**Kick-off: tracked bomb disposal robot with flippers and an arm**

Our customer rents robots to police forces and port authorities. Crews change weekly, training lasts a day, and units come back knocked about and muddy. They want a remote-controlled tracked robot with flippers and an arm that two people can lift from a van. We plan 120 a year.

What it must do:

- Weigh no more than 41 kg.
- Pass a 600 mm train aisle. The tracked base must fit a 750 mm van drawer with the flippers folded.
- Hold 5 kg at least 1.4 m ahead of the arm's base, and grip objects up to 130 mm across.
- Drive at 1.5 m/s. Climb and stop on 30° stairs with 280 mm treads.
- Free itself after stranding on a 120 mm kerb.
- Work for 2 hours, mostly slow driving and waiting, and take fresh batteries on site without tools beyond one key.
- Run on 24 V, with 1,160 W of motors in all for tracks, flippers and arm.
- Meet IP65, since units are hosed down. Air is −10 to 45 °C, often in full sun.
- On an emergency stop or power loss, nothing may drop or roll, and after a stop the operator must still see.
- Give views ahead, behind, at the gripper and from above. The raised camera must take a 100 N sideways shove.

It must accept the customer's other arm tools, on an ISO 9409-1-31.5-4-M5 flange, and 2.4 GHz antennas with N connectors.

Works cost should stay under 24,000 euros. Repairs matter as much: a renter loses money each day a unit stands.

We have a general machine shop with printing, sheet metal, welding and assembly. Foundries, moulders, forges, extruders, rubber pressers, gear cutters, heat treaters, platers and the usual catalogues are within reach.

---

**What the jobs ask of the base**

Stairs of 30° with 280 mm treads put the noses 280/cos 30° = 323 mm apart. To rest on two noses at all times, the robot needs 646 mm of track. On wheels 150 mm across, a base that fits the drawer has at most 600 mm between its axles, so the flippers must add the rest. I set the axles 520 mm apart and the flippers 227 mm between wheel centres. With their undersides level, the ground length is 520 + 2 × 223 = 966 mm.

The same length keeps the robot upright. The stretched arm holds its load 1,620 mm ahead of the shoulder. About the front axle, load and arm pull some 145 N·m, and the rest of the robot gives back only about 90. About the front flipper tips it is some 115 against 170. These use estimated masses. Full reach is therefore allowed only ahead, with the front flippers down, and the controller must enforce this, with software that isn't in the model yet. From the encoders of arm and flippers and its own inertial sensor it will work out the pull about the edge over which the robot would tip, with 5 kg taken as held. It will stop any move of arm or flippers that would bring this above 70% of what the rest gives back: 119 N·m on the front flippers, 63 with them raised, and less where a slope leans the robot toward the load. Where driving onto a slope brings the pull that far, it will stop the tracks too, until the arm is drawn in.

**Choices that set the layout**

| Question | Chosen | Loses because |
|---|---|---|
| Front flippers only, or four | Four | A front pair lifts one end off a kerb. Four, pointing down, lift the whole hull 183 mm |
| A drive for each flipper, or for each pair | One per pair, on a 20 mm through shaft | Four drives cost more and add mass. The price is that left and right can't move apart |
| Track motors on one axle, or at opposite corners | Opposite corners | Two 140 mm motors need 280 mm; there are 184 mm between their mounts |
| Batteries in the hull, or in the track loops | Track loops | In the hull they would lie under the arm and mast, or behind a door in the muddy belly |
| Arm joint with a worm alone, or worm and planets | Worm and planets at shoulder and elbow | At 190 N·m a worm wheel of 30 mm pitch radius would see 6.3 kN; behind a 3.31:1 stage it sees 1.9 kN |

Opposite corners also make both sides one assembly, turned by 180°. Each has a track motor at one axle and a flipper drive at the other.

**One worm drive, six times**

Nothing may drop without power. A single-start worm with a 4.8° lead angle resists back-driving. Turret, shoulder, elbow, wrist pitch and both flipper pairs share the worm, its bearings and its motor flange, which serves the cost aim. Shoulder and elbow also have spring brakes, because vibration can make a greased worm creep. Wrist roll has no worm, and a load can turn its gears back: 5 kg held 100 mm off centre pulls with 5 N·m. That is 5/(156 × 46/24) = 0.017 N·m at its motor, which has a spring brake of 0.1 N·m for some 80 g more at the wrist.

Rental crews will hit things with the arm. Its worm wheels sit on tolerance rings that slip at 100 N·m, which is 330 N·m at shoulder and elbow. The flippers have clutches set to 150 N·m. Wrist roll has no such slip: its brake gives way only at 0.1 × 156 × 46/24 = 30 N·m, above the drive's peak of 18, so a hard knock on the gripper can damage that motor's gears. The roll gear needs a slipping ring too, in place of its key.

The motors lie inside the arm tubes. A 36 mm motor in a 44 mm bore leaves 4 mm for leads up to 2.2 mm thick, so the tube is 48 × 2. At the socket's mouth it is turned to 47.5, and 161 N·m there gives 161,000/2,775 = 58 MPa. A knock that slips the shoulder makes it 119; 6061-T6 yields at 240.

| Axis | Needed | Rated / peak |
|---|---|---|
| Each track | 9.3 N·m on 30° (271 N in all at 69 mm, with 10% rolling drag) | 11 / 22 N·m |
| Front flipper pair | about 95 N·m if the front wheels hang free at full reach | 100 / 150 N·m |
| Turret | 80 N·m with the arm stretched across a 30° slope | 45 / 90 N·m |
| Shoulder | 161 N·m: load 79, arm about 82 | 190 / 300 N·m |
| Elbow | about 82 N·m | 105 / 180 N·m |
| Wrist pitch | about 18 N·m | 45 / 90 N·m |
| Wrist roll | 5 N·m, 5 kg held 100 mm off centre | 10 / 18 N·m |

With the arm stretched across the slope, the turret's rated torque suffices only up to 16°; on steeper ground the arm must first be drawn in. Its tilting load goes into a 110 mm crossed-roller bearing in the arm plate, not into the drive.

**Jaws that stay parallel**

A lead screw pulls a plunger with 1,000 N, and levers turn that, friction aside, into at least 500 × 19.4/63.6 = 153 N a finger. Two fingers then hold 5 kg with a friction coefficient of 0.16. Parallel links keep the pads square from shut to 152 mm open. The palm bolts to the roll flange on the standard's 31.5 mm circle. Two lands beside the plunger centre it in the flange's 20 mm recess, and a 5 mm dowel clocks it. A raised pilot would keep other tools off. The recess is 6 mm deep, and the gripper's lead screw ends 1 mm behind its floor, clear of another tool's pilot.

**Materials and processes at 120 a year**

Few pieces earn a tool at this volume. Those that do repeat within the robot or can't sensibly be cut.

| Pieces | Material | Process and what it asks |
|---|---|---|
| Side plates, deck, sprocket and flipper plates | 6061 | Laser-cut profiles; pockets milled only where mass pays |
| Hub carriers, drive lids, turret disc | 6061 | Turned; round seats |
| Track hubs, joint shafts, roll spindle | 7075 | Turned, then keyed or drilled |
| Shoulder bracket, elbow yoke, palm | 6061 | Milled; pockets open to a cutter |
| Arm tubes | 6061 | Drawn tube, ends turned and bored |
| Joint housings, 720 a year | A356 | Investment-cast with the cable passage, then bored |
| Worms, suns, planets | 16MnCr5 | Threaded or hobbed, case-hardened, ground |
| Track gears and pinions | 42CrMo4 | Hobbed |
| Rollers and wheel rims | Acetal | Turned |
| Battery cases | ABS | Injection-moulded; 1° draft |
| Belts | Natural rubber, aramid cords | Pressed in moulds |
| Bezels, wrist covers, mast dome and ball | PA12 | Nylon powder printing; no tool |

Acetal grows more than steel. Roller seats are bored 0.1 mm tight, which lasts for 0.1/(24 × 0.000098) = 42.5 K, so they grip to about 62 °C when new. What creep leaves of that has yet to be worked out.

Motors, drivers, bearings, worm wheels, clutches, seals, packs, cameras and radio are bought.

**Power, leads and water**

Two 24 V, 7.8 Ah packs hold 374 Wh. The stop button drops the motor supply through a contactor, while cameras, controller and radio are fed from before it. Breakers reset themselves, so an overload doesn't mean opening the deck.

The arm's leads run through hollow joints and tubes, with spare coils so that each drive can be plugged in outside its tube. The slip ring lets the mast pan endlessly. The deck has a gasket, the battery doors O-rings, the track hubs, flipper shafts and worm-driven joints lip seals, and a membrane lets the hull breathe. Wrist roll and mast pan have only their sealed bearings, which don't stop jets; both need a further seal.

**Building it and getting it back on hire**

The two sides come first, each with its wheels, track motor and flipper drive. They close on the belly, and the flipper shafts go through the closed hull. Tracks, battery bays and flippers follow, then electronics, deck, arm, mast and radio. Planet carriers and output flanges are reamed together and must stay in pairs, a nuisance for spares. Mast and radio unplug at the deck, the arm at its shoulder. How long a repair takes is still to be timed.

Folded flippers cover the battery doors. With flat packs, the charge socket can power the flippers out of the way. To do without a supply on site, the controller must keep charge back for this.

**Against the brief**

| Target | Verdict |
|---|---|
| 41 kg | Missed: about 47 kg by estimate. At least 6 kg must come off; a mass budget has to show where, starting with arm, flippers and side plates, and what that costs in stiffness and in counterweight to the stretched arm |
| 600 mm aisle | Met: 542 mm over the shaft caps |
| 750 mm drawer | Met: 670 mm; with belts fully tightened, one flipper pair must rest slightly raised |
| 5 kg at 1.4 m | Not shown: ahead, with front flippers down, the pull is 115 N·m at 1.62 m and at most about 104 at 1.4 m, of 119 allowed, on estimated masses. A lighter robot allows less, so the mass budget must settle it; to the side the controller is to limit reach; that limit to be tested, with weighed masses |
| 130 mm grip | Met: 152 mm |
| 1.5 m/s | Met: 240 rpm at 69 mm is 1.73 m/s |
| 30° stairs | Torque suffices; grip of the 4 mm cleats to be tested. To stop there, each track motor's brake must hold 231 × 0.069/2/15 = 0.53 N·m; its torque must still be specified |
| 120 mm kerb | Lift suffices: 198 mm under the hull, flippers down; to be tested |
| 2 hours | To be tested; allows 187 W on average |
| Battery change | Met with the flippers swung clear: four screws a door, one key. With flat packs and no supply on site, not met until the controller keeps charge back |
| 24 V, 1,160 W | Met: 600 tracks, 200 flippers, 360 arm and gripper |
| IP65; −10 to 45 °C in sun | IP65 not met until wrist roll and mast pan get their further seals; the rest to be tested |
| Holds and sees after a stop | Provided by worms, brakes and the separate supply; to be tested for worm creep. Any unbraked worm drive that creeps must get a spring brake too, which adds mass |
| Four views | Met: cameras on nose, tail, wrist and mast |
| 100 N on the raised camera | Pole at 35 MPa; printed head and glued joints to be tested |
| ISO flange | Met for tools that centre in the recess: 31.5 mm circle with four M5, 20 mm recess, 5 mm dowel hole. The rim is 44 mm across and close to the wrist's skirt, so a tool that centres on the rim needs an adapter, or our rim the standard's 40 mm; the customer must say which tools do |
| N antenna | Met: N jack over the radio |
| 24,000 euros | Not costed, which is due before release; shared worm drives, paired flippers and few tools serve it |

On its tracks alone the hull clears the ground by only 15 mm, so rubble needs the flippers. Beyond the turret, the arm's motors share a 15 A supply and can't all pull their peak together.

The model that follows doesn't yet have the lighter pieces, the two further seals or the roll gear's slipping ring. The first two hold up its release, because you asked for 41 kg and IP65. So do the costing and, for safety, the test of the reach limit.

design.py (build123d, millimetres) builds the pieces and their assembly, and ends with product, the parts list, where each made piece names the folder of its shop programs. Part 1 of 6:

FILE: design.py
"""Light tracked bomb disposal robot: two main tracks, four flippers, a five-axis arm with a linkage gripper, a camera mast and a radio.

x points to the robot's left and y to its rear. The two sides of the base are one assembly, turned by 180 degrees.
"""

import math
from collections import defaultdict

from build123d import *


# ---------------------------------------------------------------- sizes

# Metric screws
PITCH = {2: 0.4, 2.5: 0.45, 3: 0.5, 4: 0.7, 5: 0.8, 6: 1, 8: 1.25}
CLEAR = {2: 2.4, 2.5: 2.9, 3: 3.4, 4: 4.5, 5: 5.5, 6: 6.6, 8: 9}
HEAD_BORE = {3: 6, 4: 8, 5: 9.5, 6: 11}
CLINCH = {3: (4.2, 6.3, 1.5), 4: (5.4, 7.9, 2)}  # self-clinching nuts: hole, across, high
INSERT = (5.6, 8)  # heat-set brass insert M4: hole, long
CAP_HEAD = {2: 3.8, 2.5: 4.5, 3: 5.5, 4: 7, 5: 8.5, 6: 10, 8: 13}  # ISO 4762
FLAT_HEAD = 2.24  # ISO 10642: the head, in diameters
LEAD_IN = 0.5
PLAY, CLOSE = 0.05, 0.02  # on the diameter: of a pilot or a running pin, and of a seat that must run true
TIGHT, PRESS = 0.01, 0.03  # on the diameter: of a ball bearing on its shaft and in its seat (k5, N6), and of a pin or pinion

# Hull
AXLE_Y, AXLE_Z = 260, 75
HULL_X, SIDE_T, SIDE_R = 125, 8, 60
HULL_END, HULL_TOP = 288, 145
BELLY_R, BELLY_T, BELLY_WRAP = 57, 2.5, 150
GROOVE_W, GROOVE_DEEP = 3, 3
SIDE_BAYS = [(14, 84, -49, 0), (49, 84, 0, 64), (100, 127, -39, 56), (144, 191, 22, 64), (218, 273, 46, 64)]  # pockets in both halves of a side plate: from, to, lower and upper edge
SIDE_POCKETS = [(-84, 84, -37, 56), (-31, 31, 0, 64), (-212, -144, -47, 56), (144, 212, 22, 56), (175, 212, -47, 1), *SIDE_BAYS, *[(-end, -start, *edges) for start, end, *edges in SIDE_BAYS]]
SIDE_POCKET_DEEP = 6
BAR_W, BAR_H, BAR_END_H = 10, 20, 10
TIE, TIE_Y, TIE_PIN, BELLY_SCREWS = 12, 100, 8, (-75, -25, 25, 75)
TIE_Z = AXLE_Z - BELLY_R + BELLY_T + TIE / 2
GASKET_T, DECK_T = 1, 4
DECK_Z = HULL_TOP + GASKET_T + DECK_T
DECK_SCREWS = (-200, -120, -40, 40, 120, 200)
BAR_SCREWS, NOSE_NOTCH = (-60, 0, 60), 10  # across the nose; at the tail the radio's screws stand for the first two
DECK_WINDOW = (172, 204)
DECK_POCKETS, DECK_POCKET_DEEP = [((-12, 34), 148, 100), ((-56, 174), 108, 164), ((58, 149), 104, 114)], 2  # middle, width, length
PLATE_W, PLATE_L, PLATE_H, PLATE_SLOPE, PLATE_TOP_T = 226, 260, 24, 23, 3
PLATE_BAYS = ((14, 9), (19, 14))  # from the edge, and deep
PLATE_SCREWS = [(x, y) for x in (-98, 98) for y in (-105, -35, 35, 105)]
SWITCH_AT, SOCKET_AT = (3, -240), (-38, -232)
STOP_AT, TETHER_AT = (78, 50), (28, 238)  # the tether plugs in between radio and mast, out of the arm's sweep
SWITCH_D, SWITCH_SPANNER, PANEL_D = 22, 37, 16
VENT_AT, VENT_D, VENT_COVER = (-98, 78), 3, (44, 24, 6)  # on the arm plate's right slope
NOSE_CAMERA_Z, NOSE_LAMP, BEZEL_T, BEZEL_W = 9, (31, -9), 1.5, 108
BEZEL_SCREWS = [(x, angle) for x in (-46, 46) for angle in (42, -26)]
CAMERA_D, CAMERA_L, LAMP_D = 20, 22, 12
HANDLE_X, HANDLE_Y, HANDLE_H, HANDLE_T, HANDLE_POST = 180, 17, 72, 14, 118
HANDLE_SCREWS, GRIP_D, GRIP_L = (98, 109), 24, 98

# Electronics in the hull
TRAY_W, TRAY_L, TRAY_T = 216, 300, 2
TRAY_Z = TIE_Z + TIE / 2 + TRAY_T
TIE_SCREWS = (-94, 38)
BOARD_T, BOARD_LIFT = 1.6, 6
POWER_AT, POWER_W, POWER_L = (-34, -108), 110, 80
POWER_HOLES = [(x * (POWER_W / 2 - 4), y * (POWER_L / 2 - 4)) for x in (-1, 0, 1) for y in (-1, 1)]
UNITS = {"Track driver": ((32, 102), 90, 76, 26), "Controller": ((-56, 0), 84, 60, 24), "Contactor": ((26, -8), 40, 40, 42), "Pack combiner": ((86, 2), 40, 70, 24)}
UNIT_EAR = 5
TRAY_WINDOWS = [(POWER_AT, 96, 56), (UNITS["Controller"][0], 76, 44), (UNITS["Track driver"][0], 74, 60), (UNITS["Pack combiner"][0], 24, 54), ((-48, -53), 96, 20), ((34, 38), 60, 24)]  # middle, width, length
POWER_PLUGS = {"bus": (36, 28), "front flippers": (42, -6), "turret": (42, -24), "arm": (18, -28), "rear flippers": (10, 30), "logic": (-10, 32), "coil": (-26, 32), "stop": (-40, 26), "controller": (-45, 6),
               "arm logic": (-26, -17)}

# Belts and wheels. Stations along an axle are measured outward from the side plate.
WHEEL_R, CARCASS, CLEAT_H, CLEAT_W = 67, 4, 4, 7
LUG_R, LUG_W, LUG_GAP, SPROCKET_TEETH = 5.8, 13, 14, 12
TRACK_W, TRACK_AT, TRACK_LUGS = 80, 45, 41
FLIPPER_W, FLIPPER_AT, FLIPPER_LUGS, FLIPPER_L = 50, 116, 21, 227
FLIPPER_RISE = {"front": -6, "rear": 54}
CORD_T, CORD_EDGE = 0.8, 2  # the ply of cords in the middle of a belt's carcass, and the rubber over its outer edge
SLIDER_X, SLIDER_IN, SLIDER_UNDER, SLIDER_RAIL, SLIDER_WALL = (46, 200), 24, 0.5, 3, 2  # backs a flipper's belt: from and to along it, inboard of its middle, and under its inner face
SLIDER_RIBS, SLIDER_SCREWS = (85, 125, 165), [(x, side * y) for x, y in ((85, 38), (165, 22)) for side in (-1, 1)]
SPROCKET_T, RIM_BORE, RIM_PCD, RIM_SEAT, RIM_WEB, RIM_BAND = 4, 96, 105, 5.5, 10, 3.5
TRACK_RIM_W, FLIPPER_RIM_W = 36, 19
ROLLER_R, ROLLER_L = 23, 38
ROLLER_BEARING = (12, 24, 6)  # 6901
ROLLER_TIGHT = 0.1  # on the diameter: acetal grows more than the bearings do, and must still grip them in the sun
ROAD_ROLLERS = [(x, ROLLER_R - WHEEL_R) for x in (-135, 0, 135)]
CARRIER_ROLLERS = [(x, 75) for x in (135, -135)]
TENSION_T, TENSION_W, TENSION_SCREWS = 5, 24, (-60, -35)
TENSION_TRAVEL, TIP_TRAVEL = (-8, 23), (-12, 4)  # to slacken and to tighten: 3 and 14 of the track's length, 24 and 8 of a flipper belt's
SKIRT_AT, SKIRT_T, SKIRT_L, SKIRT_Y = 82, 3, 320, (-57, 89)
PACK_L, PACK_H, PACK_R, PACK_Y, CASE_WALL, CASE_FLOOR, CASE_DRAFT = 204, 88, 9, 32, 2.5, 3, 1
CASE_MOUTH = SKIRT_AT + SKIRT_T
CASE_SCREWS = [(x, y) for x in (-92, 92) for y in (-29, 26)]
PACK_SOCKET, PACK_SOCKET_D, PACK_PLUG, PACK_INSERT = (-40, 0), 22, 12, (17, 8.5)  # the socket's contacts float in a rubber insert: its diameter and length
PACK_LESS, PACK_PLAY, PACK_RIBS = 2, 0.3, ((-70, -25, 25, 70), (-20, 20))  # the pack's drafted shell lies on ribs along the case's walls
FOAM_T, FOAM_ROOM = 3, 2  # the door's pad, free and pressed on the pack
DOOR_T, DOOR_SCREWS = 4, [(x, y) for x in (-114, 114) for y in (-30, 30)]
DOOR_PLUG, DOOR_RIM, DOOR_CORD, DOOR_SQUEEZE = 8, 6.5, 2.5, 0.5  # the rim that enters the case, and its O-ring

# Track hubs
BEARING = (35, 55, 10)  # 6907
JOURNAL, SEAT = BEARING[0] + TIGHT, BEARING[1] - TIGHT
KEYS = {"Gear key": (5, 5, 12, 3), "Clutch key": (6, 6, 25, 3.5), "Flipper key": (6, 6, 18, 3.5), "Roll key": (4, 4, 8, 2.5)}  # DIN 6885: wide, high, long, sunk
SEAL_LAND, SHAFT_BORE = 38, 22
CLIP_GROOVE, CLIP_SLOT = 2, 1.6  # DIN 471: less than the shaft, and wide
HUB_BEARINGS, CARRIER_D, CARRIER_FLANGE, CARRIER_END = (-6, 23), 60, 5, 40.5
HUB_START, HUB_FLANGE_D, HUB_FLANGE_T, HUB_PCD = -25.5, 58, 6, 50
HUB_END = FLIPPER_AT + SPROCKET_T / 2
CROSS_SHAFT_D, BUSH_D, BUSH_L, CROSS_SEAL_D, CROSS_SEAL_W = 20, 23, 15, 26, 4
BUSH_AT = HUB_END - CROSS_SEAL_W - BUSH_L
FLIPPER_GAP, DOG_AT, DOG_D, DOG_DEEP = 2, 26, 3.5, 2  # the flippers run clear of the hubs: a dog-point screw in the clutch alone places their shaft
CROSS_KEYWAY = CROSS_SHAFT_D / 2 + 2.8
FLIPPER_PLATE_AT, FLIPPER_PLATE_T, FLIPPER_PCD, FLIPPER_PILOT = 136, 5, 44, 32
FLIPPER_FACE = FLIPPER_PLATE_AT + FLIPPER_PLATE_T
FLIPPER_FLANGE_T, FLIPPER_PIN, SHAFT_CAP_T, SHAFT_CAP_BRIM = 8, (5, 12), 5, 3
FLIPPER_KEY_AT, CLUTCH_KEY_AT, CLUTCH_KEY_RUN, MAGNET_AT = 130, 12, 28, 83.5
HUB_TURN = 6  # the sprocket's teeth meet the lugs of both belts

# Track drives
TRACK_MODULE, TRACK_GEAR_TEETH, TRACK_PINION_TEETH = 1.5, 62, 31
TRACK_CENTRES = TRACK_MODULE * (TRACK_GEAR_TEETH + TRACK_PINION_TEETH) / 2
TRACK_GEAR_AT, TRACK_GEAR_W, TRACK_MOTOR_DIP = -21, 8, 21
MOUNT_AT, MOUNT_T, MOUNT_LEG_R, MOUNT_LEGS = -33, 6, 35, (74, 129, 184)
TRACK_MOTOR_D, TRACK_MOTOR_L, TRACK_BRAKE_L, TRACK_PILOT, TRACK_PCD, TRACK_SHAFT_D = 56, 112, 28, 36, 48, 12
TRACK_SCREW_TURN, GEAR_WINDOW, PINION_WINDOW = 11, 18, 8
PINION_AT, PINION_W, PINION_HUB = TRACK_GEAR_AT - 1 - MOUNT_AT, TRACK_GEAR_W + 2, (20, 7)  # it slides on the motor's keyed shaft, between its shoulder and a circlip
SPACER_L, FLIPPER_DRIVE_DIP, CLUTCH_D, CLUTCH_HUB, CLUTCH_L = 20, 19, 62, 36, 30
MOUNT_DOWEL, MOUNT_DOWELS = 5, (45, 135, 225)  # centre a flipper drive on its axle and take its torque

# Worm drive of J1 to J4 and the flippers: output along +z, worm along x at y = -CENTRES, motor toward +x
DRUM_D, DRUM_BACK, DRUM_FRONT, DRUM_PCD = 84, -27, 24, 73
WORM_MODULE, WORM_TEETH, WORM_D, WORM_L, CENTRES = 1.5, 40, 17.8, 24, 39
LEAD_ANGLE = math.degrees(math.asin(WORM_MODULE / WORM_D))
WORM_LEAD = math.pi * WORM_MODULE / math.cos(math.radians(LEAD_ANGLE))
WORM_WHEEL_D, WORM_WHEEL_W, WHEEL_HUB, CAVITY_D, SHOULDER_D = 64, 12, 10, 65, 49
BACKLASH, FINE_BACKLASH = 0.12, 0.04  # off each tooth; the fine one on worm wheels and planetary stages
FAR_BEARING, FAR_AT, NEAR_BEARING, NEAR_AT = (10, 26, 8), -29, (15, 32, 9), 26  # 7000 and 7002
BOSS_D, BOSS_END, LOBE = 40, -33, (34, -CENTRES, 9)
COLLAR_D, COLLAR_AT, SOCKET_FLOOR, SOCKET_MOUTH, PIN_AT, PAD_H = 53, 43, 44, 82, 53, 28
TUBE_D, TUBE_WALL, SLEEVE_L = 48, 2, 40
TUBE_END_D, TUBE_GAP = 47.5, 0.5  # the ends are turned, and stand off the socket's floor so that the screws find their holes
TUBE_SEAT_D, TUBE_SEAT_L = 44.5, 20  # the ends are bored to fit the motor flange, which backs tube and socket under the screws
LID_T, CAP_T, CAP_ROOM, CAP_EDGE = 4, 6.5, 5, 4
FLANGE_D, FLANGE_AT, FLANGE_FACE, FLANGE_PCD, PILOT_D, PILOT_H = 56, 29, 37, 44, 28, 2.5
DOWEL_D, DOWEL_OUT, DOWEL_TURN = 6, 6, 30  # clocks each flange of the arm, between two screws
SHIM_T = 0.5  # chosen at assembly to take the end play out of the worm
BORE_CLIP = (33.7, 1.3, 1.2)  # DIN 472 for a bore of 32, which takes the worm's thrust: groove, its width, thickness
SLIP_TORQUE, SLIP_GROOVE, SLIP_SQUEEZE = 100, 2, 0.2  # N m at which a worm wheel of the arm slips on its tolerance ring; the ring's groove and its squeeze on the diameter
SHAFT_SLIP, HUB_SLIP, SLIP_COLLAR, SLIP_COLLAR_T = (35, 16), (40, 12), 45, 2  # the rings' diameter and width on a joint shaft and on a wheel hub, and that hub's collar
CHANNEL, CHANNEL_W, CHANNEL_H, CHANNEL_R = ((13, -35.5), (33, -CENTRES)), 11, 5, 20  # the cables' way past the motor
MOTOR_AT, MOTOR_D, MOTOR_PILOT, MOTOR_PCD, MOTOR_SHAFT_D, MOTOR_SHAFT_L, MOTOR_KEY = 60, 36, 22, 28, 8, 20, (3, 14)
MOTOR_L = {"Light joint motor": 100, "Shoulder motor": 150, "Elbow motor": 135, "Flipper motor": 112}
DRIVER_L, DRIVER_SOCKET, DRIVER_SCREWS = 14, 4, [(0, -13), (0, 13)]
MAGNET_D, MAGNET_BORE, MAGNET_T, MAGNET_GAP = 30, 20.05, 5, 0.5
ENCODER_T, SENSOR_R = 1, 14  # the sensor lies 2 over the magnet's face and inside its rim, in 130 mT radially and 50 tangentially
ENCODER_R, ENCODER_W, ENCODER_HOLES, ENCODER_TURN = (11.5, 32.5), 29, [(29, -11), (29, 11)], 135
ENCODER_PADS = (19, -11)

# Planetary stage behind the worm wheel of shoulder, elbow and flippers. 190 N m at the shoulder are 59 at the wheel and 3.4 at the motor's key.
PLANET_MODULE, SUN_TEETH, PLANET_TEETH, PLANETS, PLANET_W, PLANET_TURN = 1, 29, 19, 6, 13, 30
RING_TEETH, PLANET_PCD = SUN_TEETH + 2 * PLANET_TEETH, PLANET_MODULE * (SUN_TEETH + PLANET_TEETH)
STAGE_RATIO = 1 + RING_TEETH / SUN_TEETH
PLANET_PIN, PLANET_BUSH, PLANET_BORE = (7.98, 32), (10, 12), 8.02  # diameter and length; the pin is ground to 8 f6, and the bush comes to 7.99 to 8.05 when it is pressed in
PIN_OUT, PIN_HOLE, PILOT_RELIEF = 4.5, 8.04, 0.3  # the pins go on into what the joint carries and centre it; the pilot only leads it in
SUN_BEARING, MAIN_BEARING = (25, 37, 7), (60, 76, 8)  # 6805, and crossed rollers
SUN_AT, RING_AT, PLANET_AT, CARRIER_AT, MAIN_AT, SUN_BORE = -13, 12, 12.7, 26, 27.5, 21
RING_LOBE_R, RING_LOBE_PCD, RING_FILLET, RING_TIP = 4, 75, 2.1, 0.85
WINDOW_R, WINDOW_W, WINDOW_DEEP, WINDOW_ARC = 34, 7.8, 4, 58
GEARED_D, GEARED_STEP, GEARED_FRONT, GEARED_PCD, GEARED_LID_T, GEARED_FACE = 90, -3, 37, 82, 3, 41
OUTPUT_D, OUTPUT_SPIGOT, OUTPUT_BORE, CABLE_BORE = 65, 32, 24, 17

# Arm
TURRET_Y, TURRET_Z, SHOULDER_X, SHOULDER_Z = -155, 126, -35, 243
UPPER_ARM, FOREARM = 625, 695
UPPER_RISE, FOREARM_RISE, GRIPPER_RISE = 54, -28.5, -74
DISC_D, DISC_T, DISC_ROOF, DISC_BRIM, DISC_SEAT = 114, 15, 3, 122, 8.5
TURRET_SEAL, LIP_SQUEEZE = (DISC_D, 120, 3), 0.5  # a V-ring under the disc's brim: seat, outside, free height
DISC_POCKETS, DISC_POCKET_R, DISC_POCKET_W = ((100, 160), (-30, 60)), 37, 16  # from an angle and over an angle
SLEW_BEARING, SLEW_PCD, SLEW_BOSS_D, SLEW_SPIGOT, TURRET_PLATE_T = (110, 126, 8), 134, 141, 1.5, 4  # crossed rollers under the disc
CLAMP_T, CLAMP_BORE, CLAMP_HEEL, CLAMP_PCD = 4, 89, 92, 100
SLEW_NIP = 0.2  # the gap under the screws of both clamps, so that they bear on the slewing bearing's rings
WIRE_SLOT, WIRE_SLOT_W, WIRE_SLOT_FLOOR, WIRE_HOLE_D, WIRE_HOLE_AT = (12, 21), 10, 5, 15, 16  # from the disc into the bracket
BRACKET_D, BRACKET_W, BRACKET_WALL, FOOT_L, FOOT_H = 80, 28, 8, 102, 12
FOOT_SCREWS = [(x, y) for x in (12.5, 24.5) for y in (-44, 44)]
ACCESS_D, ACCESS_CAP_D, ACCESS_CAP_T, ACCESS_PCD = 58, 76, 3, 67
YOKE_AXIS, YOKE_TOP, YOKE_NECK, YOKE_FLOOR, YOKE_MOUTH, YOKE_SEAT, YOKE_HEEL = 16.5, 39, 47, 50, 84, 8, 26
YOKE_PIN, YOKE_HOLLOW = YOKE_FLOOR + PIN_AT - SOCKET_FLOOR, (26, 29)

# Wrist: origin on the pitch axis, z up the roll axis
WRIST_W, WRIST_D, WRIST_BOTTOM, WRIST_TOP, WRIST_R, WRIST_BLEND = 92, 86, -44, 66, 5, 1.5
WRIST_WALLS = (7, 4, 3)  # at the flange, opposite it, front and back
WRIST_SCREWS = [(x, y) for x in (-39.5, 39.5) for y in (-36.5, 36.5)]
WRIST_BASE_T, ROLL_AT, ROLL_FACE = 8, (-10, 6), -80
ROLL_BEARING, ROLL_BEARINGS_AT, ROLL_BOSS_D = (30, 42, 7), (-61.5, -45), 50  # 6806
ROLL_MODULE, ROLL_GEAR_TEETH, ROLL_PINION_TEETH, ROLL_GEAR_W = 1, 46, 24, 8
ROLL_CENTRES = ROLL_MODULE * (ROLL_GEAR_TEETH + ROLL_PINION_TEETH) / 2
ROLL_GEAR_AT = ROLL_BEARINGS_AT[1] + ROLL_BEARING[2]
ROLL_LEGS, ROLL_LEG_D, ROLL_LEG_L, ROLL_PLATE_T = [(3, -24), (3, 24)], 12, 16.5, 10.5
PINION_BUSH = (14, 16, 8)  # one on each side of the roll pinion's teeth: 4 MPa at the peak torque
ROLL_MOTOR = (32, 125, 15.98, 26, 8, 20)  # diameter, length with any brake, pilot, bolt circle, shaft, its length
ROLL_MAGNET_D, ROLL_MAGNET_T, ROLL_ENCODER_OUT, STANDOFF_L = 42, 6, 6.5, 25  # the roll's encoder stands further out than the others, in 115 and 45 mT
SPINDLE_TOP, TOOL_FLANGE_D, TOOL_PCD, TOOL_PILOT, TOOL_RECESS = 61.5, 44, 31.5, 20, 6
GRIP_MOTOR_D, GRIP_MOTOR_L, GRIP_NOSE, GRIP_NOSE_L, SCREW_D, SCREW_LEAD, SCREW_L = 28, 85, 20, 8, 8, 1.5, 46.5  # the screw ends behind the tool flange's recess
COVER_W, COVER_Y, COVER_H, COVER_T, COVER_FLUTES = 88, (-27, 31), 70, 2, (-32, 32)
HOOD_T, HOOD_Z, WEDGE_Z, WEDGE_H, HOOD_PANEL = 6, (-48, 64), (-4, 62), 34, (68, 36, 4)
HOOD_SCREWS = [(x, z) for x in (-39.5, 39.5) for z in (-28, 2, 53)]
WRIST_CAMERA_Y = -WRIST_D / 2 - 19
SKIRT_SCREWS, SKIRT_GAP, NECK_D = [(26, -8), (-10, -28)], 0.6, 54
WRIST_DRIVER_AT, WRIST_DRIVER_SCREWS, CAMERA_LEAD = (-8, 28), (-16, 16), (8, 50)

# Gripper: origin on the roll face, x toward a finger
INNER_PIVOT, OUTER_PIVOT, LINK_L, LINK_R, PIN_D = (20, -37), (36, -23), 65, 5.5, 5
LINK_SHUT, LINK_DRAWN, LINK_OPEN = -12, 4, 75
LEVER_R, LEVER_TURN = 24, 24
PALM_T, PALM_GAP, PALM_TOP, PALM_BOSS, PALM_SEAM = 38, 24, 10, 2, (9, 1)
LINK_T, KNUCKLE_T, FORK_L = 23.6, 12, 22
PLUNGER_D, PLUNGER_NUT_L, PLUNGER_LIP = 16, 16.5, 4
BLOCK = (10, 9, 4.5)
FINGER_SPINE = [(2, -14), (2, -26), (26, -56), (26, -94), (17, -106), (7, -118)]
FINGER_W, FINGER_T = 12, 4
PAD_FACE, PAD_T, PAD_L, PAD_Z = -6.5, 3, 15, (-141, -96)  # a pad at each end of the jaw, so that a load can't swing and a pipe beds between them

# Mast
MAST_AT, POLE_D, POLE_WALL, POLE_TOP = (83, 245), 32, 2, 328
MAST_FOOT_D, MAST_FOOT_T, MAST_PCD = 58, 5, 46
SLEEVE_D, SLEEVE_WALL, SLEEVE_FLOOR, PAN_Z, PAN_LIP = 76, 1.5, 4, 540, 2
SMALL_BEARING, PAN_BEARINGS = (15, 24, 5), (-17, -5)  # 6802
PAN_MODULE, PAN_GEAR_TEETH, PAN_PINION_TEETH, PAN_GEAR_W = 0.8, 36, 18, 6
PAN_CENTRES = PAN_MODULE * (PAN_GEAR_TEETH + PAN_PINION_TEETH) / 2
PAN_PLUG, POST_L, PAN_POST_PCD, PAN_PLATE_T, PAN_PCD, SLIP_RING_D = -12, 20, 56, 3, 30, 12.5
MAST_CORD, MAST_SQUEEZE, MAST_GROOVE_AT, MAST_GROOVE_W = 2, 0.4, -10.8, 2.6  # the O-ring of the pan housing, below its screws
STEPPER = (20, 38, 10, 16, 4, 18)  # as ROLL_MOTOR
BALL_R, BALL_WALL, BALL_Z, BALL_FLAT, BALL_SPLIT, DOME_H = 38, 2, 81, 30, -16, 30
TILT_RANGE, CHEEK_R, CHEEK_T = [-60, 90], 25.5, 10
TILT_MOTOR_AT, TILT_WIRE_R, V_RING = 19, 17.2, (43, 49, 3)
HOME_D, HOME_L, HOME_MAGNET_T, PAN_HOME, TILT_HOME = 4, 8, 2, (26, 90), (17, 120)  # home switches: their radius and angle

# Radio
RADIO_AT, RADIO_W, RADIO_D, RADIO_WALL, RADIO_R = (-18, 289), 100, 50, 2, 4
RADIO_PLINTH, RADIO_H, RADIO_LID_T, RADIO_SPIGOT, THUMB_Z = 6, 212, 6, 50, 42
RADIO_SCREWS, RADIO_WIRE_Y, RADIO_SOCKET_Y = [(x, y) for x in (-30, 30) for y in (-6, 12)], -15, -13
RADIO_FLOOR, RADIO_LEDGE, RADIO_GASKET_T = RADIO_PLINTH + 6, RADIO_PLINTH - 1.5, 2
ANTENNA_NECK_D, ANTENNA_NECK_H, ANTENNA_COLLAR_H, ANTENNA_D, ANTENNA_L = 46, 38, 31, 36, 500
N_THREAD, N_PITCH, N_BARREL = 15.9, 1.06, 18  # 5/8-24 UNEF of an N connector
NECK_BORE, NECK_ROOF, NECK_PCD, TRANSCEIVER_SCREWS = 26, 4, 36, (110, 170)

# ---------------------------------------------------------------- features

X, Y, Z = Vector(1, 0, 0), Vector(0, 1, 0), Vector(0, 0, 1)
UP, DOWN = (Align.CENTER, Align.CENTER, Align.MIN), (Align.CENTER, Align.CENTER, Align.MAX)


def polar(radius, angle):
    return radius * math.cos(math.radians(angle)), radius * math.sin(math.radians(angle))


def ring(pcd, count, start=0):
    return [polar(pcd / 2, start + 360 * k / count) for k in range(count)]


def level(spots, z=0, shift=(0, 0), turn=0):
    """Spots of a pattern at the height z, turned and then shifted."""
    return [Vector(x, y, z).rotate(Axis.Z, turn) + Vector(*shift) for x, y in spots]


def section(*corners):
    """Half the section of a turned piece. A corner is (diameter, z), with a chamfer or, negative, a radius as its third."""
    with BuildSketch(Plane.XZ) as half:
        Polygon(*[(corner[0] / 2, corner[1]) for corner in corners], align=None)
        for d, z, edge in (corner for corner in corners if len(corner) > 2):
            vertex = half.vertices().sort_by_distance((d / 2, z, 0))[0]
            chamfer(vertex, edge) if edge > 0 else fillet(vertex, -edge)
    return half.sketch


def tangents(wheels):
    """For each of the circles (x, y, r), taken anticlockwise: the angles at which a band round them all meets and leaves it."""
    leaves = [math.degrees(math.atan2(b[1] - a[1], b[0] - a[0]) - math.acos((a[2] - b[2]) / math.dist(a[:2], b[:2]))) for a, b in zip(wheels, wheels[1:] + wheels[:1])]
    return [(meets, meets + (left - meets) % 360) for meets, left in zip(leaves[-1:] + leaves, leaves)]


def wrap(wheels, grow=0):
    """The face inside a band round circles."""
    with BuildSketch() as face:
        with BuildLine():
            arcs = [CenterArc((x, y), r + grow, meets, leaves - meets) for (x, y, r), (meets, leaves) in zip(wheels, tangents(wheels))]
            for a, b in zip(arcs, arcs[1:] + arcs[:1]):
                Line(a @ 1, b @ 0)
        make_face()
    return face.sketch


def stations(wheels, count, run):
    """Even steps along a belt's cords, from the middle of one run (0: round the first wheel, 1: on to the second), on its inner face, x pointing outward."""
    with BuildLine():
        arcs = [CenterArc((x, y), r + CARCASS / 2, meets, leaves - meets) for (x, y, r), (meets, leaves) in zip(wheels, tangents(wheels))]
        runs = [edge for a, b in zip(arcs, arcs[1:] + arcs[:1]) for edge in (a, Line(a @ 1, b @ 0))]
    length, places = sum(edge.length for edge in runs), []
    for k in range(count):
        left = (sum(edge.length for edge in runs[:run]) + runs[run].length / 2 + k * length / count) % length
        for edge in runs:
            if left <= edge.length:
                outward = (edge % (left / edge.length)).cross(Z)
                places.append(Location(edge @ (left / edge.length) - outward * CARCASS / 2, (0, 0, math.degrees(math.atan2(outward.Y, outward.X)))))
                break
            left -= edge.length
    return places


def drill(spots, way, d, depth):
    """Holes from the spots inward; way points out of the face."""
    with Locations(*[Plane(spot, z_dir=way) for spot in spots]):
        Cylinder(d / 2, depth, align=DOWN, mode=Mode.SUBTRACT)


def tap(spots, way, size, depth, pitch=None):
    """Blind threads, drilled three pitches deeper."""
    pitch = pitch or PITCH[size]
    drill(spots, way, size, depth)
    drill(spots, way, round((size - pitch) * 20) / 20, depth + 3 * pitch)


def ream(spots, way, d, depth):
    """Blind holes for dowels, drilled smaller and a little deeper."""
    drill(spots, way, d, depth)
    drill(spots, way, round(d - 0.25, 1), depth + 1.5)


def sink(spots, way, d):
    """Cones of 90 degrees, d across at the face."""
    with Locations(*[Plane(spot, z_dir=way) for spot in spots]):
        Cone(0, d / 2, d / 2, align=DOWN, mode=Mode.SUBTRACT)


def countersink(spots, way, size, depth):
    drill(spots, way, CLEAR[size], depth)
    sink(spots, way, FLAT_HEAD * size)


def counterbore(spots, way, size, depth, seat):
    drill(spots, way, CLEAR[size], depth)
    drill(spots, way, HEAD_BORE[size], seat)


def seat(spot, way, d, depth):
    """A bore with its lead-in."""
    drill([spot], way, d, depth)
    with Locations(Plane(spot, z_dir=way)):
        Cone(d / 2, d / 2 + LEAD_IN, LEAD_IN, align=DOWN, mode=Mode.SUBTRACT)


def keyseat(d, key, z, side=1, run=0):
    """A closed keyway on the +x or -x side of a shaft along z; it goes on toward -z by "run"."""
    width, _, length, depth = KEYS[key]
    with BuildSketch(Plane((side * (d / 2 - depth), 0, z - run / 2), x_dir=Z, z_dir=X * side)) as slot:
        SlotOverall(length + run, width)
    extrude(slot.sketch, depth + 1, mode=Mode.SUBTRACT)


def keyway(width, reach, start, end):
    """A broached keyway on the +x side of a bore or, if its reach is negative, on the -x side."""
    with Locations((reach / 2, 0, start)):
        Box(abs(reach), width, end - start, align=UP, mode=Mode.SUBTRACT)


def gear_face(module, teeth, helix=0, backlash=BACKLASH, shift=0, addendum=1, dedendum=1.25):
    """Involute teeth of 20 degrees, the first on the x axis."""
    pitch = module * teeth / 2 / math.cos(math.radians(helix))
    pressure = math.atan(math.tan(math.radians(20)) / math.cos(math.radians(helix)))
    base, tip, root = pitch * math.cos(pressure), pitch + (shift + addendum) * module, pitch + (shift - dedendum) * module
    roll = lambda r: math.tan(a := math.acos(min(base / r, 1))) - a
    half = lambda r: math.degrees(math.pi / 2 / teeth + (shift * module * math.tan(pressure) - backlash / 2) / pitch + roll(pitch) - roll(r))
    foot = max(base, root)
    radii = (foot, (foot + tip) / 2, tip)
    with BuildSketch() as face:
        with BuildLine():
            for middle in (360 * k / teeth for k in range(teeth)):
                for side in (-1, 1):
                    ThreePointArc(*[polar(r, middle + side * half(r)) for r in radii])
                    if foot > root:
                        Line(polar(root, middle + side * half(foot)), polar(foot, middle + side * half(foot)))
                CenterArc((0, 0), tip, middle - half(tip), 2 * half(tip))
                CenterArc((0, 0), root, middle + half(foot), 360 / teeth - 2 * half(foot))
        make_face()
    return face.sketch


def gear_tip(module, teeth):
    return module * (teeth + 2)


def cut_teeth(module, teeth, start, width, backlash=BACKLASH):
    """Hobs a blank: all but the teeth is taken from its rim."""
    with BuildSketch(Plane.XY.offset(start)) as gaps:
        Circle(gear_tip(module, teeth))
        add(gear_face(module, teeth, backlash=backlash), mode=Mode.SUBTRACT)
    extrude(gaps.sketch, width, mode=Mode.SUBTRACT)


def inner_teeth(teeth, addendum=1):
    """What is broached out of a ring for teeth of the planetary stage's module; a gap lies on the x axis."""
    return gear_face(PLANET_MODULE, teeth, backlash=-FINE_BACKLASH, addendum=1.25, dedendum=addendum)


# ---------------------------------------------------------------- hull

MOTOR_SPOT = Vector(AXLE_Y, 0) - polar(TRACK_CENTRES, TRACK_MOTOR_DIP)
LEG_SPOTS = [polar(MOUNT_LEG_R, angle) for angle in MOUNT_LEGS]
BAR_Y = HULL_END - BAR_W / 2
TIE_SPOTS = [(end * TIE_Y, TIE_Z - AXLE_Z) for end in (-1, 1)]
TENSION_SPOTS = [(x, y + drop) for x, y in CARRIER_ROLLERS for drop in TENSION_SCREWS]
DECK_SPOTS = [(side * (HULL_X - SIDE_T / 2), y) for side in (-1, 1) for y in DECK_SCREWS]
CORNER_SPOTS = [(side * (HULL_X - SIDE_T / 2), end * BAR_Y) for side in (-1, 1) for end in (-1, 1)]
NOSE_SPOTS = [(x, -BAR_Y) for x in BAR_SCREWS]
BAR_SPOTS = [*NOSE_SPOTS, (BAR_SCREWS[-1], BAR_Y)]
DOWEL_SPOTS = [polar(DRUM_PCD / 2, -angle) for angle in MOUNT_DOWELS]  # seen from the drive's back
BELLY_SPOTS = [(x, end * TIE_Y) for end in (-1, 1) for x in BELLY_SCREWS]
SLEW_SPOTS = ring(SLEW_PCD, 9, 85)[:-1]  # the turret's motor lies under the ninth
DISC_Z = TURRET_Z + FLANGE_FACE
SLEW_BOSS_AT = DISC_Z - DECK_Z - SLEW_SPIGOT + SLEW_NIP
HULL_INSIDE = 2 * (HULL_X - SIDE_T)
BELLY_W = HULL_INSIDE + 2 * GROOVE_DEEP - 0.4


def belly_line(radius):
    """The belly's run round both axles, seen from the side."""
    with BuildLine() as line:
        Line((-AXLE_Y, -radius), (AXLE_Y, -radius))
        CenterArc((AXLE_Y, 0), radius, -90, BELLY_WRAP)
        CenterArc((-AXLE_Y, 0), radius, -90, -BELLY_WRAP)
    return line.wire()


def nose_spot(x, angle, radius):
    """A place on the nose, measured from its axle, and the way out there."""
    way = Vector(0, *polar(1, 180 - angle))
    return X * x + way * radius, way


def make_side_plate():
    """x along the hull with the driven axle at +x, y up from the axles, the outer face at z = 0."""
    top = HULL_TOP - AXLE_Z
    with BuildPart() as plate:
        with BuildSketch() as outline:
            SlotCenterToCenter(2 * AXLE_Y, 2 * SIDE_R)
            Rectangle(2 * HULL_END, top, align=(Align.CENTER, Align.MIN))
            fillet([v for v in outline.vertices() if 40 < v.Y < top - 1], 7)
            with Locations((-HULL_END, top), (HULL_END, top)):  # seats for the cross bars
                Rectangle(2 * BAR_W, 2 * BAR_END_H, mode=Mode.SUBTRACT)
        extrude(amount=-SIDE_T)
        with BuildSketch(Plane.XY.offset(-SIDE_T)):  # the belly's groove
            SlotArc(belly_line(BELLY_R - BELLY_T / 2), GROOVE_W)
        extrude(amount=GROOVE_DEEP, mode=Mode.SUBTRACT)
        chamfer(plate.faces().sort_by(Axis.Z)[0].inner_wires().edges(), LEAD_IN)
        with BuildSketch(Plane.XY.offset(-SIDE_T)):
            for start, end, low, high in SIDE_POCKETS:
                with Locations(((start + end) / 2, (low + high) / 2)):
                    RectangleRounded(end - start, high - low, 7)
        extrude(amount=SIDE_POCKET_DEEP, mode=Mode.SUBTRACT)
        for end in (-1, 1):
            seat((end * AXLE_Y, 0, 0), Z, CARRIER_D, SIDE_T)
        drill(level(ring(DRUM_PCD, 4), 0, (AXLE_Y, 0)), Z, 4, SIDE_T)
        drill(level(ring(DRUM_PCD, 4, -FLIPPER_DRIVE_DIP), 0, (-AXLE_Y, 0)), Z, CLEAR[4], SIDE_T)
        drill(level(DOWEL_SPOTS, 0, (-AXLE_Y, 0), -FLIPPER_DRIVE_DIP), Z, MOUNT_DOWEL + 0.02, SIDE_T)
        drill(level(TIE_SPOTS + ROAD_ROLLERS), Z, CLEAR[5], SIDE_T)
        drill(level(TIE_SPOTS, -SIDE_T), -Z, TIE_PIN, TIE_PIN / 2 + 0.5)
        drill(level(TENSION_SPOTS) + level(LEG_SPOTS, 0, MOTOR_SPOT, TRACK_MOTOR_DIP), Z, 5, SIDE_T)
        drill(level(CASE_SCREWS, 0, (0, PACK_Y)), Z, 4, SIDE_T)
        drill(level([PACK_SOCKET], 0, (0, PACK_Y)), Z, PACK_SOCKET_D + 0.2, SIDE_T)
        tap([(x, top, -SIDE_T / 2) for x in DECK_SCREWS] + [(end * BAR_Y, top - BAR_END_H, -SIDE_T / 2) for end in (-1, 1)], Y, 4, 8.5)
    return plate.part


def make_belly():
    """Floor, nose and tail in one rolled sheet; the origin lies between the axles."""
    face = -AXLE_Y - BELLY_R - 1
    with BuildPart() as belly:
        with BuildSketch(Plane.YZ):
            with BuildLine():
                edges = [CenterArc((-AXLE_Y, 0), r, -90, -BELLY_WRAP) for r in (BELLY_R, BELLY_R - BELLY_T)]
                Line(edges[0] @ 1, edges[1] @ 1)
                Polyline(edges[0] @ 0, (0, -BELLY_R), (0, BELLY_T - BELLY_R), edges[1] @ 0)
            make_face()
        extrude(amount=BELLY_W / 2, both=True)
        drill([(0, face, NOSE_CAMERA_Z)], -Y, CAMERA_D + 1, 10)
        drill([(side * NOSE_LAMP[0], face, NOSE_LAMP[1]) for side in (-1, 1)], -Y, LAMP_D + 1, 10)
        for x, angle in BEZEL_SCREWS:
            spot, way = nose_spot(x, angle, BELLY_R + 1)
            drill([spot - Y * AXLE_Y], way, CLEAR[4], 5)
        mirror(about=Plane.XZ)  # the tail has a camera too
        countersink(level(BELLY_SPOTS, -BELLY_R), -Z, 3, BELLY_T)
    return belly.part


def make_cross_bar():
    with BuildPart() as bar:
        Box(HULL_INSIDE - 0.2, BAR_W, BAR_H, align=DOWN)
        Box(2 * HULL_X, BAR_W, BAR_END_H, align=DOWN)
        drill([(x, 0, 0) for x, y in CORNER_SPOTS if y > 0], Z, CLEAR[4], BAR_END_H)
        tap([(x, 0, 0) for x in BAR_SCREWS] + [(RADIO_AT[0] + x, 0, 0) for x, y in RADIO_SCREWS if y < 0], Z, 4, 10)
    return bar.part


def make_tie_bar():
    """Lies on the belly as its rib; a hollow pin round each end screw lines up the side plates."""
    with BuildPart() as bar:
        Box(HULL_INSIDE, TIE, TIE)
        for side in (-1, 1):
            drill([(side * HULL_INSIDE / 2, 0, 0)], X * side, TIE_PIN, TIE_PIN / 2)
            tap([(side * HULL_INSIDE / 2, 0, 0)], X * side, 5, 14)
        drill([(x, 0, TIE / 2) for x in TIE_SCREWS], Z, 4, TIE)
        drill([(x, 0, TIE / 2) for x in BELLY_SCREWS], Z, 3, TIE)
    return bar.part


def make_deck_gasket():
    with BuildPart() as gasket:
        with BuildSketch():
            Rectangle(2 * HULL_X, 2 * HULL_END)
            RectangleRounded(HULL_INSIDE - 4, 2 * (HULL_END - BAR_W), 3, mode=Mode.SUBTRACT)
        extrude(amount=GASKET_T)
        drill(level(DECK_SPOTS + BAR_SPOTS + CORNER_SPOTS, GASKET_T) + level([spot for spot in RADIO_SCREWS if spot[1] < 0], GASKET_T, RADIO_AT), Z, CLEAR[4], GASKET_T)
    return gasket.part


def make_deck():
    with BuildPart() as deck:
        with BuildSketch() as outline:
            Rectangle(2 * HULL_X, 2 * HULL_END)
            with Locations(RADIO_AT):
                Rectangle(RADIO_W + 6, RADIO_D + 6)
            fillet(outline.vertices(), 2)
            with Locations((0, TURRET_Y)):
                RectangleRounded(*DECK_WINDOW, 8, mode=Mode.SUBTRACT)
        extrude(amount=-DECK_T)
        with BuildSketch(Plane.XY.offset(-DECK_T)):
            for middle, width, length in DECK_POCKETS:
                with Locations(middle):
                    RectangleRounded(width, length, 10)
        extrude(amount=DECK_POCKET_DEEP, mode=Mode.SUBTRACT)
        drill(level(DECK_SPOTS + BAR_SPOTS + CORNER_SPOTS) + level([spot for spot in RADIO_SCREWS if spot[1] < 0], 0, RADIO_AT), Z, CLEAR[4], DECK_T)
        drill(level([spot for spot in RADIO_SCREWS if spot[1] > 0], 0, RADIO_AT), Z, 4, DECK_T)
        drill(level(PLATE_SCREWS, 0, (0, TURRET_Y)), Z, CLEAR[5], DECK_T)
        drill([(side * x, HANDLE_Y + HANDLE_T / 2, 0) for side in (-1, 1) for x in HANDLE_SCREWS], Z, CLEAR[6], DECK_T)
        drill(level(ring(MAST_PCD, 4, 45), 0, MAST_AT), Z, 4, DECK_T)
        drill(level([MAST_AT, STOP_AT, TETHER_AT]), Z, PANEL_D + 0.2, DECK_T)
        drill(level([(0, RADIO_WIRE_Y)], 0, RADIO_AT), Z, 8, DECK_T)
    return deck.part


def make_arm_plate():
    """The raised plate that carries the turret; the origin lies on the turret's axis, on the deck."""
    boss, switch = SLEW_BOSS_AT, (SWITCH_AT[0], SWITCH_AT[1] - TURRET_Y)
    with BuildPart() as plate:
        Box(PLATE_W, PLATE_L, PLATE_H, align=UP)
        chamfer(plate.edges().group_by(Axis.Z)[-1], PLATE_SLOPE)
        with BuildSketch():
            RectangleRounded(DECK_WINDOW[0] + 4, DECK_WINDOW[1] + 6, 10)
        extrude(amount=PLATE_H - PLATE_TOP_T, mode=Mode.SUBTRACT)
        for edge, deep in PLATE_BAYS:
            with BuildSketch():  # between the screws
                RectangleRounded(DECK_WINDOW[0] + 4, PLATE_L - 2 * edge, 10)
                with GridLocations(0, 70, 1, 3):
                    RectangleRounded(PLATE_W - 2 * edge, 50, 9)
            extrude(amount=deep, mode=Mode.SUBTRACT)
        with Locations((0, 0, boss)):
            Cylinder(SLEW_BOSS_D / 2, PLATE_H - boss, align=UP)
        drill([switch], -Z, SWITCH_SPANNER, PLATE_H - PLATE_TOP_T)
        drill([(0, 0, PLATE_H)], Z, DISC_D + 2, PLATE_H)
        seat((0, 0, boss), -Z, SLEW_BEARING[1] + CLOSE, SLEW_SPIGOT + SLEW_BEARING[2] - SLEW_NIP)
        with BuildSketch():  # for the heads of the deck's front screws
            for x, y in NOSE_SPOTS:
                SlotCenterPoint((x, -PLATE_L / 2), (x, y - TURRET_Y), NOSE_NOTCH)
        extrude(amount=PLATE_H, mode=Mode.SUBTRACT)
        tap(level(SLEW_SPOTS, boss), -Z, 4, 8)
        tap(level(PLATE_SCREWS), -Z, 5, 7.5)
        drill(level([switch], PLATE_H), Z, SWITCH_D + 0.2, PLATE_TOP_T)
        drill(level([SOCKET_AT], PLATE_H, (0, -TURRET_Y)), Z, PANEL_D + 0.2, PLATE_TOP_T)
        drill(level([VENT_AT]), -Z, VENT_D, PLATE_H)
    return plate.part


def make_vent_cover():
    """Keeps jets off the membrane through which the hull breathes; it is open at its lower edge, toward -y."""
    length, width, height = VENT_COVER
    with BuildPart() as cover:
        with BuildSketch():
            RectangleRounded(length, width, 5)
        extrude(amount=height)
        fillet(cover.edges().group_by(Axis.Z)[-1], 3)
        with BuildSketch():
            RectangleRounded(length - 8, width - 6, 2)
            Rectangle(12, width, align=(Align.CENTER, Align.MAX))
        extrude(amount=height - 3.5, mode=Mode.SUBTRACT)
    return cover.part


def make_turret_plate():
    """Clamps the slewing bearing's outer ring from below and carries the turret's drive; z is measured from the drive's lid."""
    top, spigot = FLANGE_FACE - DRUM_FRONT - LID_T, SLEW_BEARING[1] - PLAY
    with BuildPart() as plate:
        revolve(section((FLANGE_D + 2, 0), (DRUM_D + PLAY, 0), (DRUM_D + PLAY, -2, LEAD_IN), (DRUM_D + 6, -2), (DRUM_D + 6, 0), (SLEW_BOSS_D, 0, LEAD_IN), (SLEW_BOSS_D, top - SLEW_SPIGOT), (spigot, top - SLEW_SPIGOT),
                        (spigot, top, LEAD_IN), (spigot - 5, top), (spigot - 5, TURRET_PLATE_T), (FLANGE_D + 2, TURRET_PLATE_T)), Axis.Z)
        countersink(level(ring(DRUM_PCD, 6, 90), TURRET_PLATE_T), Z, 4, TURRET_PLATE_T)
        drill(level(SLEW_SPOTS), -Z, CLEAR[4], top)
    return plate.part


def make_camera_bezel():
    """Saddle on the nose for the driving camera and its two lamps; the origin lies on the axle."""
    with BuildPart() as bezel:
        with BuildSketch(Plane.XZ):
            with Locations((0, 7)):
                RectangleRounded(BEZEL_W, 78, 8)
        extrude(amount=BELLY_R + BEZEL_T)
        Cylinder(BELLY_R + BEZEL_T, BEZEL_W, rotation=(0, 90, 0), mode=Mode.INTERSECT)
        for x, z, d, out in [(0, NOSE_CAMERA_Z, 36, 9), (0, -16, 20, 5), *[(side * NOSE_LAMP[0], NOSE_LAMP[1], 20, 5) for side in (-1, 1)]]:
            with Locations(Plane((x, 0, z), z_dir=-Y)):
                Cylinder(d / 2, BELLY_R + out, align=UP)
        Cylinder(BELLY_R, BEZEL_W, rotation=(0, 90, 0), mode=Mode.SUBTRACT)
        drill([(0, -BELLY_R - 9, NOSE_CAMERA_Z)], -Y, CAMERA_D + 0.2, 20)
        drill([(0, -BELLY_R - 9, NOSE_CAMERA_Z)], -Y, CAMERA_D + 8, 3)
        drill([(side * NOSE_LAMP[0], -BELLY_R - 5, NOSE_LAMP[1]) for side in (-1, 1)], -Y, LAMP_D + 0.2, 20)
        for x, angle in BEZEL_SCREWS:
            spot, way = nose_spot(x, angle, BELLY_R + BEZEL_T + 1)
            drill([spot], way, CLEAR[4], 5)
    return bezel.part


def make_handle_arm():
    """x outward from the hull's middle, y up from the deck."""
    with BuildPart() as arm:
        with BuildSketch() as outline:
            with BuildLine() as spine:
                FilletPolyline((HANDLE_POST, 7), (HANDLE_POST, HANDLE_H), (HANDLE_X, HANDLE_H), radius=20)
            SlotArc(spine.wire(), HANDLE_T)
            Polygon((HANDLE_SCREWS[0] - 6, 0), (HULL_X, 0), (HULL_X, 17), (HANDLE_SCREWS[0] - 6, 17), align=None)
            with Locations((HANDLE_X, HANDLE_H)):
                Circle(GRIP_D / 2)
            fillet([v for v in outline.vertices() if (abs(v.Y - 17) < 0.1 and v.X < HANDLE_POST) or v.X > HANDLE_X - GRIP_D / 2 and v.X < HANDLE_X - 1], 5.5)
        extrude(amount=HANDLE_T / 2, both=True)
        for side in (-1, 1):  # one piece serves left and right
            countersink([(HANDLE_X, HANDLE_H, side * HANDLE_T / 2)], Z * side, 8, HANDLE_T)
        tap([(x, 0, 0) for x in HANDLE_SCREWS], -Y, 6, 10)
    return arm.part

def make_handle_grip():
    with BuildPart() as grip:
        revolve(section((0, 0), (GRIP_D, 0, LEAD_IN), (GRIP_D, GRIP_L, -3), (16, GRIP_L, LEAD_IN), (16, 22), (0, 22)), Axis.Z)
        drill([(0, 0, 0)], -Z, 8, 22)
    return grip.part


def unit_screws(name):
    (x, y), w, l, h = UNITS[name]
    return [(x, y + end * (l / 2 + UNIT_EAR)) for end in (-1, 1)]


TRAY_NUTS = level(POWER_HOLES, -TRAY_T, POWER_AT) + level([spot for name in UNITS for spot in unit_screws(name)], -TRAY_T)


def make_tray():
    with BuildPart() as tray:
        with BuildSketch() as outline:
            Rectangle(TRAY_W, TRAY_L)
            with Locations((98, -105), (-98, 105)):  # for the flipper motors
                Rectangle(100, 110, mode=Mode.SUBTRACT)
            fillet(outline.vertices(), 4)
            for middle, width, length in TRAY_WINDOWS:
                with Locations(middle):
                    RectangleRounded(width, length, 8, mode=Mode.SUBTRACT)
        extrude(amount=-TRAY_T)
        drill([(end * x, -end * TIE_Y, 0) for end in (-1, 1) for x in TIE_SCREWS], Z, CLEAR[4], TRAY_T)
        drill(TRAY_NUTS, -Z, CLINCH[3][0], TRAY_T)
    return tray.part


def make_power_board():
    with BuildPart() as board:
        Box(POWER_W, POWER_L, BOARD_T, align=UP)
        drill(level(POWER_HOLES, BOARD_T), Z, 3.2, BOARD_T)
    return board.part


# ---------------------------------------------------------------- tracks and flippers

TRACK_WHEELS = [(-AXLE_Y, 0, WHEEL_R), (AXLE_Y, 0, WHEEL_R), *[(x, y, ROLLER_R) for x, y in CARRIER_ROLLERS]]
FLIPPER_WHEELS = [(0, 0, WHEEL_R), (FLIPPER_L, 0, ROLLER_R)]


def cords(wheels, width):
    """A belt's endless ply of aramid cords; its inboard edge stands on the mould's floor."""
    with BuildPart() as ply:
        with BuildSketch(Plane.XY.offset(-width / 2)):
            add(wrap(wheels, (CARCASS + CORD_T) / 2))
            add(wrap(wheels, (CARCASS - CORD_T) / 2), mode=Mode.SUBTRACT)
        extrude(amount=width - CORD_EDGE)
    return ply.part


def belt(wheels, width, lugs, run):
    """The rubber of a belt as it lies on its wheels: a cleat outside over each drive lug inside."""
    places = stations(wheels, lugs, run)
    with BuildPart() as band:
        with BuildSketch():
            add(wrap(wheels, CARCASS))
            with Locations(*places):
                Polygon((CARCASS / 2, -CLEAT_W / 2), (CARCASS + CLEAT_H, -CLEAT_W / 3), (CARCASS + CLEAT_H, CLEAT_W / 3), (CARCASS / 2, CLEAT_W / 2), align=None)
            add(wrap(wheels), mode=Mode.SUBTRACT)
        extrude(amount=width / 2, both=True)
        with BuildSketch():
            with Locations(*places):
                Circle(LUG_R)
            add(wrap(wheels, CARCASS / 2), mode=Mode.INTERSECT)
        extrude(amount=LUG_W / 2, both=True)
        add(cords(wheels, width), mode=Mode.SUBTRACT)
    return band.part


def make_track():
    return belt(TRACK_WHEELS, TRACK_W, TRACK_LUGS, 1)


def make_track_cords():
    return cords(TRACK_WHEELS, TRACK_W)


def make_flipper_belt():
    return belt(FLIPPER_WHEELS, FLIPPER_W, FLIPPER_LUGS, 0)


def make_flipper_cords():
    return cords(FLIPPER_WHEELS, FLIPPER_W)


def make_sprocket_plate():
    with BuildPart() as plate:
        with BuildSketch() as outline:
            Circle(WHEEL_R)
            with PolarLocations(WHEEL_R, SPROCKET_TEETH):
                Circle(LUG_R + 0.7, mode=Mode.SUBTRACT)
            with PolarLocations(39, 8, 22.5):  # these let a driver through to the carrier
                Circle(9, mode=Mode.SUBTRACT)
            Circle(SEAL_LAND / 2 + 0.1, mode=Mode.SUBTRACT)
        extrude(amount=SPROCKET_T / 2, both=True)
        countersink(level(ring(HUB_PCD, 6), SPROCKET_T / 2), Z, 4, SPROCKET_T)
        drill(level(ring(RIM_PCD, 6, 15), SPROCKET_T / 2), Z, 4, SPROCKET_T)
    return plate.part


def rim(width):
    """Half a wheel; z is measured from the middle of its sprocket plate."""
    d, root, back = 2 * WHEEL_R, 2 * (WHEEL_R - LUG_R) - 3, SPROCKET_T / 2
    with BuildPart() as part:
        revolve(section((RIM_BORE, back), (root, back), (root, LUG_GAP / 2), (d, LUG_GAP / 2, LEAD_IN), (d, width, 1), (d - 2 * RIM_BAND, width), (d - 2 * RIM_BAND, RIM_WEB),
                        (RIM_PCD + 8, RIM_WEB), (RIM_PCD + 8, RIM_SEAT), (RIM_BORE, RIM_SEAT)), Axis.Z)
        drill(level(ring(RIM_PCD, 6), RIM_SEAT), Z, CLEAR[4], RIM_SEAT)  # three take the tips of the other rim's screws
    return part.part


def make_track_rim():
    return rim(TRACK_RIM_W)


def make_flipper_rim():
    return rim(FLIPPER_RIM_W)


def make_hub_carrier():
    inner, outer = HUB_BEARINGS
    with BuildPart() as carrier:
        revolve(section((SEAT, inner, LEAD_IN), (CARRIER_D - PLAY, inner, LEAD_IN), (CARRIER_D - PLAY, 0), (DRUM_D, 0), (DRUM_D, CARRIER_FLANGE, LEAD_IN), (CARRIER_D, CARRIER_FLANGE), (CARRIER_D, CARRIER_END, LEAD_IN),
                        (SEAT, CARRIER_END, LEAD_IN), (SEAT, outer), (SHOULDER_D + 2, outer), (SHOULDER_D + 2, inner + BEARING[2]), (SEAT, inner + BEARING[2])), Axis.Z)
        drill(level(ring(DRUM_PCD, 4), CARRIER_FLANGE), Z, CLEAR[4], CARRIER_FLANGE)
    return carrier.part


def clip_groove(d, z, less=CLIP_GROOVE, width=CLIP_SLOT):
    """The corners of a circlip's groove that begins at z."""
    return (d, z), (round(d) - less, z), (round(d) - less, z + width), (d, z + width)


GEAR_KEY_AT = TRACK_GEAR_AT + 6.5
